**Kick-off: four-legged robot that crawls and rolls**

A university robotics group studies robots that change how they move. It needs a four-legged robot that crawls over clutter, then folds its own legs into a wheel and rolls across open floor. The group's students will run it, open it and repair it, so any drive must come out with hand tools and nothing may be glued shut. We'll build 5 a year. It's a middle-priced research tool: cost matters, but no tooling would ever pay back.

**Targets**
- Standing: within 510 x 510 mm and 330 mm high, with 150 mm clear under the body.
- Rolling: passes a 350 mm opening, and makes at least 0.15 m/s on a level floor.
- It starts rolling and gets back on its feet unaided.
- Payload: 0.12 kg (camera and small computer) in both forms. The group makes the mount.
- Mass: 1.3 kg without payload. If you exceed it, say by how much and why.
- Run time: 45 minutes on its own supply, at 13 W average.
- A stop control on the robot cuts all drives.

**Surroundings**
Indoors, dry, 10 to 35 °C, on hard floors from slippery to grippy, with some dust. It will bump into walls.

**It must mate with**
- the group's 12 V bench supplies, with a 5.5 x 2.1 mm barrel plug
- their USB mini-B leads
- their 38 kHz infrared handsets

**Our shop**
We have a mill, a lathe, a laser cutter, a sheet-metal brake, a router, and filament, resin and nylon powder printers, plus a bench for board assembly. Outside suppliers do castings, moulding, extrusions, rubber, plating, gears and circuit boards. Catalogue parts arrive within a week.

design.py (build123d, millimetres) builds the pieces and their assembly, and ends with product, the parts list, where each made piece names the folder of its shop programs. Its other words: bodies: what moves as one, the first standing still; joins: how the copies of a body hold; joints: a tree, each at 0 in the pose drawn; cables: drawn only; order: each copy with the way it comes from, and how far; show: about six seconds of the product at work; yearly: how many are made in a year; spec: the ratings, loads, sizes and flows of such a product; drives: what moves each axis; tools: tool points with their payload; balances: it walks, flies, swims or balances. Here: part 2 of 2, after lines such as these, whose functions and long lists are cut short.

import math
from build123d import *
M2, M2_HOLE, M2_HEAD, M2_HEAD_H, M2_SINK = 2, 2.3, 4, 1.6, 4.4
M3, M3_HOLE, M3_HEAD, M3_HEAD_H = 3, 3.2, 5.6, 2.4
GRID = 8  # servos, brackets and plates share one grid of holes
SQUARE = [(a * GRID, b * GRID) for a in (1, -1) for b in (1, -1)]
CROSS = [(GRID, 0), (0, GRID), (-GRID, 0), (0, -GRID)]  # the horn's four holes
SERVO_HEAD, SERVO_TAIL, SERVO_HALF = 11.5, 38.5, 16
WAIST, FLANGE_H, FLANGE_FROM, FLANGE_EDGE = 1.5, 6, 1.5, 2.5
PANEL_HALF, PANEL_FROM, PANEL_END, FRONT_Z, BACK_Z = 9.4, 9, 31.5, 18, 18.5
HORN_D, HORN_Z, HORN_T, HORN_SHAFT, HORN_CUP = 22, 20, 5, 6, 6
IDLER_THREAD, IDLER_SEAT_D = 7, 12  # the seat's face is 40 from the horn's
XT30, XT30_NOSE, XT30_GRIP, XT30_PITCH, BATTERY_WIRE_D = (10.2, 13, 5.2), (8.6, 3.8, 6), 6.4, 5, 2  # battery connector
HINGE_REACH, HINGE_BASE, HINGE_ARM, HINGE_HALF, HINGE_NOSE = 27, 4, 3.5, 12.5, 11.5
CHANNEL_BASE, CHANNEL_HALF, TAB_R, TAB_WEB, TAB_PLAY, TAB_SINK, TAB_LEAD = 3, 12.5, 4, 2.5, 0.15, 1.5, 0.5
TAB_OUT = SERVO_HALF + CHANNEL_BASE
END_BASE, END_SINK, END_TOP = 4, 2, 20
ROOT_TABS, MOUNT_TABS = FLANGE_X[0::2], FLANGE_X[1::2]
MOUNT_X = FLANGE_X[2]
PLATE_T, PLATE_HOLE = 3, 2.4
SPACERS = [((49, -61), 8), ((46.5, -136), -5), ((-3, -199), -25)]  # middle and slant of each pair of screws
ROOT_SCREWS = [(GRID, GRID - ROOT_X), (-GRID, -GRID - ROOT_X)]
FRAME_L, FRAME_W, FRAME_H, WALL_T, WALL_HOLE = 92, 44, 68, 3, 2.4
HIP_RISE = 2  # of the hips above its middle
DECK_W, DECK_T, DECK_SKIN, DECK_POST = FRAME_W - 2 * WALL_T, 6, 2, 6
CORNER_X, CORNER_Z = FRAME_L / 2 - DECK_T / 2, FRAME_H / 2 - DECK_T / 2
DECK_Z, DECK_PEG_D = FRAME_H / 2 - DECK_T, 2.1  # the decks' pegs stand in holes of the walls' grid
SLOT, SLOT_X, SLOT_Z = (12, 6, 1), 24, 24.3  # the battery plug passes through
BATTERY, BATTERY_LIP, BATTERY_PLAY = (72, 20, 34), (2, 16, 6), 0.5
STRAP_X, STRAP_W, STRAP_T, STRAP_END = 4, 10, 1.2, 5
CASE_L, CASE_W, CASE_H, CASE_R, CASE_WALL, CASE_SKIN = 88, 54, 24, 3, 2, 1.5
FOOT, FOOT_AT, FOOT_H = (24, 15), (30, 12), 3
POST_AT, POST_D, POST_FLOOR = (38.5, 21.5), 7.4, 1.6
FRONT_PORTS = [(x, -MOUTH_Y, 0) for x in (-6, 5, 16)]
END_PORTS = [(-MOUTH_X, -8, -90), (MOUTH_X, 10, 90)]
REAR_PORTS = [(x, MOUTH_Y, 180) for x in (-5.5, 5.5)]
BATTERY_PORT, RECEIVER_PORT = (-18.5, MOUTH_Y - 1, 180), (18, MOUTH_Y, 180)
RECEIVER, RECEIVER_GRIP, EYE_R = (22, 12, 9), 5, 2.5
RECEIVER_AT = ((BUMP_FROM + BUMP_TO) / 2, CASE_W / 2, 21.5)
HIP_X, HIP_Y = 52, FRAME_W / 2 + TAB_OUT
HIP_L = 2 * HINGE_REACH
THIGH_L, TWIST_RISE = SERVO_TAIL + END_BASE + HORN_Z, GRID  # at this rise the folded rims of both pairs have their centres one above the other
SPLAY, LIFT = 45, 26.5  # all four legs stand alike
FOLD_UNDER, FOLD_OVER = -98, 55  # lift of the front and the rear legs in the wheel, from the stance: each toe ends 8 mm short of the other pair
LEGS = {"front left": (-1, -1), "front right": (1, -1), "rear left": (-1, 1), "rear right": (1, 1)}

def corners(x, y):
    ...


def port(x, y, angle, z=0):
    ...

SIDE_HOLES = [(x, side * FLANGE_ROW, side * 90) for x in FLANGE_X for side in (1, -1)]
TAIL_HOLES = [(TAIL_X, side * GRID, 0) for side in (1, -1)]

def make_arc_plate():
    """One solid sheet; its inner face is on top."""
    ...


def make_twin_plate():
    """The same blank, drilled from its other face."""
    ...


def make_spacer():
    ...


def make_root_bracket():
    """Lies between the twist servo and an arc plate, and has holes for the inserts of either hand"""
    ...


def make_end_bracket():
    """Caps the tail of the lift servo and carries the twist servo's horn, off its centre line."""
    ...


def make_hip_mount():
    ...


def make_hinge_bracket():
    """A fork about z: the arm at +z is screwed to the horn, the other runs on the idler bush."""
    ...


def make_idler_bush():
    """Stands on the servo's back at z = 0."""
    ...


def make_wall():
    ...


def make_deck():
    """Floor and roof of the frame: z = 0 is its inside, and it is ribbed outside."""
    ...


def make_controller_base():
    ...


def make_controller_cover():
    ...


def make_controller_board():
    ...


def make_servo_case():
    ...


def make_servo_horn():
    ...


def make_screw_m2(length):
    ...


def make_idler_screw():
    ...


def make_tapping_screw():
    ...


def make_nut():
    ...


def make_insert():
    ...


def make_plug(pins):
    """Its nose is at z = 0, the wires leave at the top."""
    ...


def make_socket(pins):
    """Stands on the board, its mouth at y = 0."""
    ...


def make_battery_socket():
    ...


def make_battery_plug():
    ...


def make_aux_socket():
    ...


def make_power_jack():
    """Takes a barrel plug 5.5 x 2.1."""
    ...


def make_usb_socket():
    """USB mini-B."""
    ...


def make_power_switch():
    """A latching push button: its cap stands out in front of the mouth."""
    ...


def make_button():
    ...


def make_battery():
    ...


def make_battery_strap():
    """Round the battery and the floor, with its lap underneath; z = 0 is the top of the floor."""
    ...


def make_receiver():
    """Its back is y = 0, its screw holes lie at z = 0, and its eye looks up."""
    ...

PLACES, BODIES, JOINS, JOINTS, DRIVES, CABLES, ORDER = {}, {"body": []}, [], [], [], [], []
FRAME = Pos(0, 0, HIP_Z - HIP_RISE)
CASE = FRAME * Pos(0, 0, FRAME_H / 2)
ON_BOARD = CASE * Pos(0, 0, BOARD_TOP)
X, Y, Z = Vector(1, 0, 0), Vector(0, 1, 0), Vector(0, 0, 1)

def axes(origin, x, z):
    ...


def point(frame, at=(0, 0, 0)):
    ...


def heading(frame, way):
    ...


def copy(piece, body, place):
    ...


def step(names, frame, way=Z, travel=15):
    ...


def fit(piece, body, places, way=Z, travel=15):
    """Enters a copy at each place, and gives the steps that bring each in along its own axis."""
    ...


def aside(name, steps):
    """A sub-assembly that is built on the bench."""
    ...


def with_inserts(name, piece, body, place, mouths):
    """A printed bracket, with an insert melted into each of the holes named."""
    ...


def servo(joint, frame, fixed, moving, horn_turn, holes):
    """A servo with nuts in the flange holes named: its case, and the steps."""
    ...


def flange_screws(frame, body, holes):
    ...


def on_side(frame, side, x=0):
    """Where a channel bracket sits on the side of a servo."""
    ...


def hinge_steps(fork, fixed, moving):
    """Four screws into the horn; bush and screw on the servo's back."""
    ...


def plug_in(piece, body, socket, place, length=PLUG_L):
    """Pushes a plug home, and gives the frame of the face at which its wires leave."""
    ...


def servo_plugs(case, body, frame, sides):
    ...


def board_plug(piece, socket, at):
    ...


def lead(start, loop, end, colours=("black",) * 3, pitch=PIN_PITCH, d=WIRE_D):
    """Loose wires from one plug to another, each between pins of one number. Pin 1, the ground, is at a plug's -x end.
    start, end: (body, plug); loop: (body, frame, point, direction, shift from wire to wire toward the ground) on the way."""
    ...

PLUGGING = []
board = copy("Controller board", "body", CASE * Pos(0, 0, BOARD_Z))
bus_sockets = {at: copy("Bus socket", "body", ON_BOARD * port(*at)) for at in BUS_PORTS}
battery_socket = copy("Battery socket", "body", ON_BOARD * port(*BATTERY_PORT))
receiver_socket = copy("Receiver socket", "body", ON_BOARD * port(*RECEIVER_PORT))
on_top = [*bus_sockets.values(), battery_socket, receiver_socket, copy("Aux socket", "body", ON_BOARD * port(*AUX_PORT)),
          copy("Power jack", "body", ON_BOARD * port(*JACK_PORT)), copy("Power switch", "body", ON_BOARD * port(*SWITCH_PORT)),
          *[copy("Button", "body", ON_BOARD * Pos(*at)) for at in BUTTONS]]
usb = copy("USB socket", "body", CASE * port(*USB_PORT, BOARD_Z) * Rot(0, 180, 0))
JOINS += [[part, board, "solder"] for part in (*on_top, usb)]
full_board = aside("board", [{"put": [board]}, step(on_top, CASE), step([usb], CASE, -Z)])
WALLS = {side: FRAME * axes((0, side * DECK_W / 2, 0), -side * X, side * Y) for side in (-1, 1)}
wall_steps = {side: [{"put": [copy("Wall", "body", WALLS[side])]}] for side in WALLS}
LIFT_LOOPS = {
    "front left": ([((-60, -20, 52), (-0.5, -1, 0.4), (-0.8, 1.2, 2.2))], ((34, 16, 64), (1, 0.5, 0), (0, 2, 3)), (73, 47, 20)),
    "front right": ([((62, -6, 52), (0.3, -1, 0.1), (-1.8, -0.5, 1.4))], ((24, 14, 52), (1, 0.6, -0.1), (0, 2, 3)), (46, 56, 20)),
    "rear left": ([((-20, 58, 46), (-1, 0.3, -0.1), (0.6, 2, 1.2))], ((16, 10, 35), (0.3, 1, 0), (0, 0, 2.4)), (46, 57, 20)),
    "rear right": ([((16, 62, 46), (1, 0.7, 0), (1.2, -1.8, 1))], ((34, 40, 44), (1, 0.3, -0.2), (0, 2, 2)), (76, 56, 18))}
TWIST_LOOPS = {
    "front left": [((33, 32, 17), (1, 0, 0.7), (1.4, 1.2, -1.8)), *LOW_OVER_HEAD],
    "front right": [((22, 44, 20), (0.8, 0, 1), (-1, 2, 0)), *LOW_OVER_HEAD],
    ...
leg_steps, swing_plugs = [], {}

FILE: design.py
for name, (sx, sy) in LEGS.items():
    hip, thigh, arc = (f"{name} {link}" for link in ("hip", "thigh", "arc"))
    swing, lift, twist = (f"{name} {axis}" for axis in ("swing", "lift", "twist"))
    hip_at = FRAME * Pos(sx * HIP_X, sy * HIP_Y, HIP_RISE) * Rot(0, 0, sy * (90 - sx * SPLAY))
    thigh_at = hip_at * Pos(HIP_L, 0, 0) * Rot(0, -LIFT, 0)
    arc_at = thigh_at * Pos(THIGH_L, 0, TWIST_RISE)
    swing_at = FRAME * axes((sx * HIP_X, sy * HIP_Y, HIP_RISE), -sx * X, -Z)
    lift_at, twist_at = thigh_at * axes((0, 0, 0), X, -Y), arc_at * axes((0, 0, 0), -Z, -X)
    swing_fork, lift_fork = hip_at * axes((0, 0, 0), X, -Z), hip_at * axes((HIP_L, 0, 0), -X, -Y)

    # swing is positive toward the rolling plane, lift upward; twist turns an arc over, and a rear one by way of the outside
    JOINTS += [{"name": swing, "type": "hinge", "on": "body", "moves": hip, "at": point(hip_at), "axis": [0, 0, sx * sy], "range": [-90, 105 - SPLAY]},
               {"name": lift, "type": "hinge", "on": hip, "moves": thigh, "at": point(thigh_at), "axis": heading(thigh_at, -Y), "range": [-105 - LIFT, 105 - LIFT]},
               {"name": twist, "type": "hinge", "on": thigh, "moves": arc, "at": point(arc_at), "axis": heading(arc_at, X if name == "rear left" else -X), "range": [-60, 240],
                "after": {f"{other} swing": SPLAY for other in LEGS if LEGS[other] == (sx, -sy)}}]  # its neighbour on that side swings out of the way

    # swing servo on its mount, on the wall
    inward = -sx * sy
    holes = [hole for hole in SIDE_HOLES if hole[0] in MOUNT_TABS and hole[1] * inward > 0]
    mount = on_side(swing_at, inward, MOUNT_X)
    mount_group = with_inserts(f"{name} mount", "Hip mount", "body", mount, [mount * Pos(x, y, 0) * Rot(180, 0, 0) for x, y in SQUARE])
    swing_case, steps = servo(swing, swing_at, "body", hip, SPLAY, holes)
    steps += [step(mount_group, mount, -Z), *flange_screws(swing_at, "body", holes)]
    wall_steps[sy] += [step(aside(f"{name} swing servo", steps), mount), *fit("Screw M2x6", "body", [mount * Pos(x, y, -WALL_T) * Rot(180, 0, 0) for x, y in SQUARE])]

    # hip: two forks back to back, crosswise
    forks = [with_inserts(f"{joint} fork", "Hinge bracket", hip, fork, [fork * axes((HINGE_REACH, y, z), Y, X) for y, z in CROSS[0::2]]) for joint, fork in ((swing, swing_fork), (lift, lift_fork))]
    hip_group = aside(hip, [{"put": forks[0]}, step(forks[1], lift_fork, -X),
                            *fit("Screw M2x8", hip, [fork * axes((HINGE_REACH - HINGE_BASE, y, z), Y, -X) for fork in (swing_fork, lift_fork) for y, z in CROSS[1::2]])])

    # thigh: the lift servo
    lift_case, steps = servo(lift, lift_at, thigh, hip, -LIFT, TAIL_HOLES)
    thigh_group = aside(thigh, steps)

    # arc: the twist servo between two plates
    holes = [hole for hole in SIDE_HOLES if hole[0] in ROOT_TABS]
    twist_case, steps = servo(twist, twist_at, arc, thigh, 0, holes)
    for side in (1, -1):
        root = on_side(twist_at, side)
        way_in = Vector(heading(root, Z)).dot(Vector(heading(arc_at, Y)))
        mouths = [arc_at * axes((x, -way_in * TAB_OUT, z), Z, -way_in * Y) for x, z in ROOT_SCREWS]
        steps.append(step(with_inserts(f"{name} root {side:+}", "Root bracket", arc, root, mouths), root, -Z))
    steps += flange_screws(twist_at, arc, holes)
    end = thigh_at * axes((SERVO_TAIL + END_BASE, 0, 0), Z, -X)
    steps += [*fit("End bracket", thigh, [end]), *fit("Screw M2x6", thigh, [end * Pos(TWIST_RISE + x, y, END_BASE - END_SINK) for x, y in CROSS])]
    spacers = [arc_at * Pos(x, 0, z) * Rot(0, -slant, 0) * axes((0, 0, CHANNEL_BASE + FLANGE_EDGE), X, -Z) for (x, z), slant in SPACERS]
    tabs = [{side: [spacer * axes((x, 0, CHANNEL_BASE + FLANGE_EDGE), X, -side * Y) * Pos(0, 0, TAB_OUT) for x in (GRID, -GRID)] for side in (1, -1)} for spacer in spacers]
    for side, plate in ((1, "Arc plate"), (-1, "Twin plate")):
        steps += [*fit(plate, arc, [arc_at * axes((0, side * (TAB_OUT + PLATE_T / 2) + PLATE_T / 2, 0), X, -Y)], -side * Z),
                  *fit("Screw M2x6", arc, [arc_at * axes((x, side * (TAB_OUT + PLATE_T), z), X, side * Y) for x, z in ROOT_SCREWS])]
        for k, (spacer, mouths) in enumerate(zip(spacers, tabs), 1):
            if side == 1:
                steps.append(step(with_inserts(f"{name} spacer {k}", "Spacer", arc, spacer, mouths[1] + mouths[-1]), spacer, Y))
            steps += fit("Screw M2x6", arc, [mouth * Pos(0, 0, PLATE_T) for mouth in mouths[side]])
    steps += [step(thigh_group, thigh_at, -X), *flange_screws(lift_at, thigh, TAIL_HOLES)]
    leg_group = aside(f"{name} leg", steps)

    leg_steps += [step(hip_group, hip_at, X, 40), *hinge_steps(swing_fork, "body", hip), step(leg_group, hip_at, X, 40), *hinge_steps(lift_fork, thigh, hip)]

    # one chain of the bus: controller, lift servo, twist servo
    swing_plugs[sx, sy] = [("body", plug) for plug in servo_plugs(swing_case, "body", swing_at, (-inward, inward) if sy < 0 else (inward,))]
    lift_out, lift_in = servo_plugs(lift_case, thigh, lift_at, (-1, 1) if name == "rear left" else (1, -1))
    twist_in, = servo_plugs(twist_case, arc, twist_at, (1,))
    socket = (END_PORTS if sy < 0 else REAR_PORTS)[sx > 0]
    on_body, arch, bulge = LIFT_LOOPS[name]
    lead(board_plug("Bus plug", bus_sockets[socket], socket),
         [*[("body", FRAME, *way) for way in on_body], (hip, hip_at, *arch), (hip, hip_at, bulge, (0.2, 0.1, -1), (0.5, 2, 0))], (thigh, lift_in))
    beside, *between_plates = TWIST_LOOPS[name]
    lead((thigh, lift_out), [(thigh, thigh_at, *beside), *[(arc, arc_at, *way) for way in between_plates]], (arc, twist_in))

# one more chain on each side: controller, front swing servo, round the frame's end to the rear swing servo
for sx, socket in ((-1, FRONT_PORTS[0]), (1, FRONT_PORTS[2])):
    (front_in, front_out), (rear_in,) = swing_plugs[sx, -1], swing_plugs[sx, 1]
    lead(board_plug("Bus plug", bus_sockets[socket], socket), [("body", FRAME, (sx * 26, -45, 40), (sx, -0.2, -0.7), (0, -sx * 2, -0.8))], front_in)
    lead(front_out, [("body", FRAME, (sx * 45, -32, 34), (sx, 0.8, 0), (1.4, -1.6 * sx, -0.8)), ("body", FRAME, (sx * 53, 0, 28), Y, (2, 0, 0)),
                     ("body", FRAME, (sx * 45, 32, 34), (-sx, 0.8, 0), (0, 0, -2.6 * sx))], rear_in)

# frame, battery and controller
floor, roof = FRAME * Pos(0, 0, -DECK_Z) * Rot(180, 0, 0), FRAME * Pos(0, 0, DECK_Z)
battery_at, receiver_at = FRAME * Pos(0, 0, -DECK_Z), CASE * Pos(*RECEIVER_AT)
wall_groups = {side: aside(("front", "rear")[side > 0] + " wall", wall_steps[side]) for side in WALLS}
wall_screws = {side: [wall * Pos(x, z, WALL_T) for x, z in corners(CORNER_X, CORNER_Z)] for side, wall in WALLS.items()}
ORDER += [{"put": wall_groups[-1]}, step([copy("Deck", "body", at) for at in (floor, roof)], FRAME, Y), *fit("Frame screw", "body", wall_screws[-1]),
          step(wall_groups[1], FRAME, Y), *fit("Frame screw", "body", wall_screws[1]),
          *leg_steps,
          *fit("Controller base", "body", [CASE]), *fit("Case screw", "body", [CASE * Pos(x, y, FOOT_H + CASE_SKIN) for x, y in corners(*FOOT_AT)]),
          step(full_board, CASE), *fit("Controller cover", "body", [CASE], travel=20),
          *fit("Case screw", "body", [ON_BOARD * Pos(x, y, POST_FLOOR) for x, y in corners(*POST_AT)], travel=25),
          *fit("Receiver", "body", [receiver_at], Y), *fit("Case screw", "body", [receiver_at * axes((x, RECEIVER_GRIP, 0), X, Y) for x in (GRID, -GRID)], travel=25),
          {"put": [copy("Battery", "body", battery_at)], "path": [[0, 0, BATTERY_LIP[2] + 1], [-FRAME_L, 0, 0]]},
          {"put": [copy("Battery strap", "body", battery_at * Pos(STRAP_X, 0, 0))], "in_place": "threaded"}]
JOINS += [["Battery strap-1", "Battery-1", "tie"], ["Battery strap-1", "Deck-1", "tie"]]  # drawn tight and closed by its hooks, not knotted
lead(("body", battery_at * axes((-BATTERY[0] / 2, 0, BATTERY[2] - 6), Y, -X)),
     [("body", FRAME, (-44, 0, 8), Z, (0, -4, 0)), ("body", FRAME, (-31, 3, 18), (1, 0.6, 0.3), (2, -3.5, 0)), ("body", FRAME, (-SLOT_X, DECK_W / 2 - 2, SLOT_Z), Y, (4, 0, 0)),
      ("body", FRAME, (-SLOT_X, 31, SLOT_Z + 1), (0, 1, 0.2), (4, 0, 0)), ("body", FRAME, (-21, 45, 39), Z, (4, 0, 0))],
     ("body", plug_in("Battery plug", "body", battery_socket, ON_BOARD * port(*BATTERY_PORT) * axes((0, XT30_NOSE[2], XT30[2] / 2), X, -Y), XT30_NOSE[2] + XT30_GRIP)),
     ("black", "red"), XT30_PITCH, BATTERY_WIRE_D)
lead(("body", receiver_at * axes((0, RECEIVER[1], 2), -X, Y)), [("body", CASE, (20, 50, 16), -Z, (2.5, 0, 0)), ("body", CASE, (19, 42, 10), -Y, (2.5, 0, 0))],
     board_plug("Receiver plug", receiver_socket, RECEIVER_PORT), ("black",) * 4)
ORDER += PLUGGING

if __name__ == "__main__":
    arc_plate, twin_plate = make_arc_plate(), make_twin_plate()
    spacer, root_bracket, end_bracket, hip_mount = make_spacer(), make_root_bracket(), make_end_bracket(), make_hip_mount()
    hinge_bracket, idler_bush, wall, deck = make_hinge_bracket(), make_idler_bush(), make_wall(), make_deck()
    servo_case, servo_horn, nut, insert, idler_screw, tapping_screw = make_servo_case(), make_servo_horn(), make_nut(), make_insert(), make_idler_screw(), make_tapping_screw()
    screw_6, screw_8 = make_screw_m2(6), make_screw_m2(8)
    bus_plug, bus_socket, button = make_plug(3), make_socket(3), make_button()
    assembly = Compound(children=[
        *[place * deck for place in PLACES["Deck"]],  # Deck
        *[place * wall for place in PLACES["Wall"]],  # Wall
        *[place * hip_mount for place in PLACES["Hip mount"]],  # Hip mount
        *[place * servo_case for place in PLACES["Servo case"]],  # Servo case
        *[place * servo_horn for place in PLACES["Servo horn"]],  # Servo horn
        *[place * hinge_bracket for place in PLACES["Hinge bracket"]],  # Hinge bracket
        *[place * idler_bush for place in PLACES["Idler bush"]],  # Idler bush
        *[place * end_bracket for place in PLACES["End bracket"]],  # End bracket
        *[place * root_bracket for place in PLACES["Root bracket"]],  # Root bracket
        *[place * arc_plate for place in PLACES["Arc plate"]],  # Arc plate
        *[place * twin_plate for place in PLACES["Twin plate"]],  # Twin plate
        *[place * spacer for place in PLACES["Spacer"]],  # Spacer
        PLACES["Controller base"][0] * make_controller_base(),  # Controller base-1
        PLACES["Controller board"][0] * make_controller_board(),  # Controller board-1
        PLACES["Controller cover"][0] * make_controller_cover(),  # Controller cover-1
        *[place * bus_socket for place in PLACES["Bus socket"]],  # Bus socket
        PLACES["Aux socket"][0] * make_aux_socket(),  # Aux socket-1
        *[place * button for place in PLACES["Button"]],  # Button
        PLACES["Battery socket"][0] * make_battery_socket(),  # Battery socket-1
        PLACES["Receiver socket"][0] * make_socket(4),  # Receiver socket-1
        PLACES["Power jack"][0] * make_power_jack(),  # Power jack-1
        PLACES["USB socket"][0] * make_usb_socket(),  # USB socket-1
        PLACES["Power switch"][0] * make_power_switch(),  # Power switch-1
        PLACES["Battery"][0] * make_battery(),  # Battery-1
        PLACES["Battery strap"][0] * make_battery_strap(),  # Battery strap-1
        PLACES["Receiver"][0] * make_receiver(),  # Receiver-1
        *[place * bus_plug for place in PLACES["Bus plug"]],  # Bus plug
        PLACES["Battery plug"][0] * make_battery_plug(),  # Battery plug-1
        PLACES["Receiver plug"][0] * make_plug(4),  # Receiver plug-1
        *[place * screw_6 for place in PLACES["Screw M2x6"]],  # Screw M2x6
        *[place * screw_8 for place in PLACES["Screw M2x8"]],  # Screw M2x8
        *[place * insert for place in PLACES["Insert M2"]],  # Insert M2
        *[place * nut for place in PLACES["Nut M2"]],  # Nut M2
        *[place * idler_screw for place in PLACES["Idler screw"]],  # Idler screw
        *[place * tapping_screw for place in PLACES["Frame screw"]],  # Frame screw
        *[place * tapping_screw for place in PLACES["Case screw"]],  # Case screw
    ])

SERVO = "Dynamixel AX-12A smart servo, 9 to 12 V, 1.5 A, gearing 254:1"
BLACK, OFF_WHITE, GREY = "#0c0c0e plastic", "#dfe3da plastic", "#8e8e86 plastic"


def made(folder, material, finish):
    return {"folder": folder, "material": material, "finish": finish}


def bought(name, material, finish, grams, **more):
    return {"bought": name, "material": material, "finish": finish, "grams": grams, **more}


def tapped(d, pitch, start, end):
    return {"male": False, "d": d, "pitch": pitch, "from": start, "to": end}


def pose(legs, **angles):
    return {f"{leg} {axis}": angle for leg in legs for axis, angle in angles.items()}


def stride(angle):
    """One diagonal pair swings forward while the other pushes back; a little twist lengthens the step."""
    return {**{f"{leg} swing": angle * sx for leg, (sx, sy) in LEGS.items()}, **{f"{leg} twist": angle / (-3 if leg == "rear right" else 3) for leg in LEGS}}


def move(seconds, front_lift, rear_swing, rear_lift, rear_twist, front_swing=SPLAY):
    """Left and right move alike."""
    return {"move": {**pose(FRONT, swing=front_swing, lift=front_lift), **pose(REAR, swing=rear_swing, lift=rear_lift, twist=rear_twist)}, "seconds": seconds}


def stroke(seconds, front=FOLD_UNDER, rear=FOLD_OVER):
    """In the wheel only the lift servos move; with no angles given, it closes."""
    return move(seconds, front, SPLAY, rear, 180)


FRONT, REAR = list(LEGS)[:2], list(LEGS)[2:]
DIAGONALS = [[leg for leg, (sx, sy) in LEGS.items() if sx * sy == pair] for pair in (-1, 1)]
CRAWL = [{"move": {**pose(DIAGONALS[0], lift=16), **stride(18)}, "seconds": 0.3}, {"move": pose(DIAGONALS[0], lift=0), "seconds": 0.2},
         {"move": {**pose(DIAGONALS[1], lift=16), **stride(0)}, "seconds": 0.3}, {"move": pose(DIAGONALS[1], lift=0), "seconds": 0.2}]
FOLD = [move(0.45, -5, -30, -10, 0),  # the front legs come side by side
        move(1.45, -87, -31, 26, 0),  # the body sinks until they carry it, and the rear toes only steady it
        move(1, -110, -33, 35, 106), move(0.25, -92, -26, -8, 124),  # the rear legs turn over, and tip it forward
        stroke(2.5)]  # the wheel closes slowly and rolls nose down

# The servos run at compliance slope 8, so that the wheel's weight closes a pair by 1.3 degrees at most, 3 mm of the toes' room.
# Roll is counted forward from upright. The wheel is a little oval, and so has two rests, empty or loaded: nose down at 84 degrees and tail down at 259.
# At either, a toe and a root stand on the floor, and the lift servos hold 0.15 N m at most. The inertial sensor tells the controller which it is.
# From a rest, the pair whose root is on the floor kicks to rock the wheel, and kicks again as it swings forward.
START = {"nose down": [stroke(0.22, -51, 43), stroke(0.33, -87, 27), stroke(0.13, rear=51), stroke(0.3, -74, 43), stroke(0.23)],
         "tail down": [stroke(0.62, -93, 4), stroke(0.24), stroke(0.24, rear=12), stroke(0.34, -92, -9), stroke(0.29), stroke(0.31), stroke(0.48, -95, -13), stroke(0.31)]}
# From then on, the pair on the floor pushes whenever the roll lies between these angles, unless the wheel runs backward or faster than 200 degrees a second, or the handset holds the pushes back.
PUSH = {(0, 70): [stroke(0.35, -67, 44), stroke(0.35)], (175, 240): [stroke(0.35, -94, -3), stroke(0.45)]}
# If a wall or a soft floor halts it on its back, between 110 and 245 degrees, the front legs reach out, and their weight rolls it back to nose down.
BACK_OFF = [stroke(1, 20, 24), stroke(0.4, 20, 24), stroke(0.9, -28, 32), stroke(0.8)]
# To get up, it coasts to a halt and rights itself from there. A halt on the front arcs counts as nose down.
STANCE = move(0.65, 0, 0, 0, 0, front_swing=0)
UNFOLD = {"nose down": [move(0.9, -87, -32, 29, 114), move(0.65, -109, -44, 64, 98),  # the rear toes push it back on to the front arcs
                        move(0.55, -125, -58, 37, 47), move(0.45, -116, -20, 56, 0),  # these close until it kneels upright, and the rear legs turn back
                        move(0.8, -56, 24, 41, 0), move(0.65, -15, -8, 13, 0, front_swing=40), STANCE],  # it pushes up and spreads
          "tail down": [move(1.25, -52, SPLAY, -35, 160), move(0.8, 2, SPLAY, -67, 60),  # the rear legs lever it up, and the front ones stand
                        move(1.2, -10, 32, 44, 50), STANCE]}  # the rear legs turn back under it, and all four spread


product = {
    "name": "Rolling and crawling robot",
    "yearly": 5,
    "pieces": {
        "Arc plate": made("arc_plate", "acrylic", BLACK),
        "Twin plate": made("twin_plate", "acrylic", BLACK),
        "Spacer": made("spacer", "PA12", OFF_WHITE),
        "Root bracket": made("root_bracket", "PA12", OFF_WHITE),
        "End bracket": made("end_bracket", "PA12", OFF_WHITE),
        "Hinge bracket": made("hinge_bracket", "PA12", OFF_WHITE),
        "Hip mount": made("hip_mount", "PA12", GREY),
        "Idler bush": made("idler_bush", "acetal (POM)", OFF_WHITE),
        "Wall": made("wall", "ABS", GREY),
        "Deck": made("deck", "PA12", GREY),
        "Controller base": made("controller_base", "PA12", GREY),
        "Controller cover": made("controller_cover", "PA12", GREY),
        "Controller board": made("controller_board", "FR4", "green plastic"),
        "Servo case": bought(SERVO, "PA6", "#1d1e22 plastic", 52, threads=[tapped(M3, 0.5, [0, 0, -BACK_Z], [0, 0, IDLER_THREAD - BACK_Z])]),
        "Servo horn": bought(SERVO, "acetal (POM)", "#1d1e22 plastic", 2.6, threads=[tapped(M2, 0.4, [x, y, HORN_Z], [x, y, HORN_Z - HORN_T]) for x, y in CROSS]),
        "Battery": bought("lithium-polymer battery 3S 11.1 V 900 mAh 20C with protection and thermistor", "PVC", "#b8901c plastic", 75),
        "Battery strap": bought("hook-and-loop strap 10 x 160", "fabric", "#6e1f22 fabric", 1.5, flexible=True),
        "Receiver": bought("infrared receiver module 38 kHz 3.3 V", "ABS", "black plastic", 3),
        "Bus plug": bought("plug Molex SPOX 5264, 3 pins", "PA6", "white plastic", 0.3),
        "Battery plug": bought("plug XT30U-F, 15 A, 30 A peak", "PA6", "yellow plastic", 0.9),
        "Receiver plug": bought("plug Molex SPOX 5264, 4 pins", "PA6", "white plastic", 0.4),
        "Bus socket": bought("socket Molex SPOX 5268-03A", "PA6", "#d9d2bd plastic", 0.4),
        "Battery socket": bought("socket XT30PW-M, 15 A, 30 A peak", "PA6", "yellow plastic", 1.1),
        "Receiver socket": bought("socket Molex SPOX 5268-04A", "PA6", "#d9d2bd plastic", 0.5),
        "Aux socket": bought("angled socket strip, 5 pins at 2 mm", "PA6", "black plastic", 0.4),
        "Power jack": bought("DC jack PJ-102AH, 24 V 5 A", "PBT-GF30", "black plastic", 1.5),
        "USB socket": bought("USB mini-B socket", "brass C260", "nickel", 0.7),
        "Power switch": bought("latching push switch NKK BB16AH with cap, 28 V 0.4 VA", "PA6", "black plastic", 1.5),
        "Button": bought("tactile switch 6 x 6 x 12, 12 V 50 mA", "PA6", "black plastic", 0.3),
        # The M2 and M3 screws have a polyamide locking patch, since liquid locker crazes acrylic and ABS; drawn plain
        "Screw M2x6": {"bought": "ISO7045 M2x6"},
        "Screw M2x8": {"bought": "ISO7045 M2x8"},
        "Insert M2": {"bought": "INSERT M2x3"},
        "Nut M2": {"bought": "ISO4032 M2"},
        "Idler screw": {"bought": "ISO7045 M3x10"},
        "Frame screw": {"bought": "TAPPING 2.2x9.5", "finish": "blackened steel"},
        "Case screw": {"bought": "TAPPING 2.2x9.5"},
    },
    "bodies": BODIES,
    "joins": JOINS,
    "joints": JOINTS,
    "drives": DRIVES,
    "tools": [{"on": "Controller cover-1", "at": point(CASE, (0, 0, CASE_H)), "payload_kg": 0.12}],
    "balances": True,
    # Rails: the battery's 11.1 V (fuse 20 A) or the jack's 12 V (fuse 5 A, for the bench; it doesn't charge), whichever is higher, each through an ideal diode, and
    #        through the MOSFETs that the stop button works, to the bus sockets: 1.2 A on average, 18 A with all twelve servos at stall. Over 14 V the rail stays off.
    #        5 V, 0.1 A from a step-down converter for the aux socket; from that 3.3 V, 0.08 A for processor, inertial sensor, bus buffer and receiver.
    # Each servo holds its own bridge, potentiometer and cut-out, and has no brake. Six three-wire chains (ground, 11.1 V, data) reach two servos each, 3 A at stall,
    #        which is the rating of their plugs and of each socket's fuse: lift and twist of each leg, and the two swing servos of each side. The seventh socket is spare.
    # The gyro and accelerometer sit on the board. The infrared receiver has a four-wire lead to the receiver socket. There is no fan.
    # The latching power switch is the stop button: it cuts all drives, and faces along the wheel's axle.
    "cables": CABLES,
    "order": ORDER,
    "show": [*CRAWL, *FOLD, *START["nose down"], *PUSH[175, 240], *UNFOLD["tail down"]],
    # The lift servos alone hold the wheel: 0.35 N m rms as it rolls and up to 0.7 on an arc's crown, over their rating and under their peak.
    "spec": {"grams": 1300, "size": [460, 460, 270], "volts": 11.1, "watts": 13, "run_hours": 0.75},
}
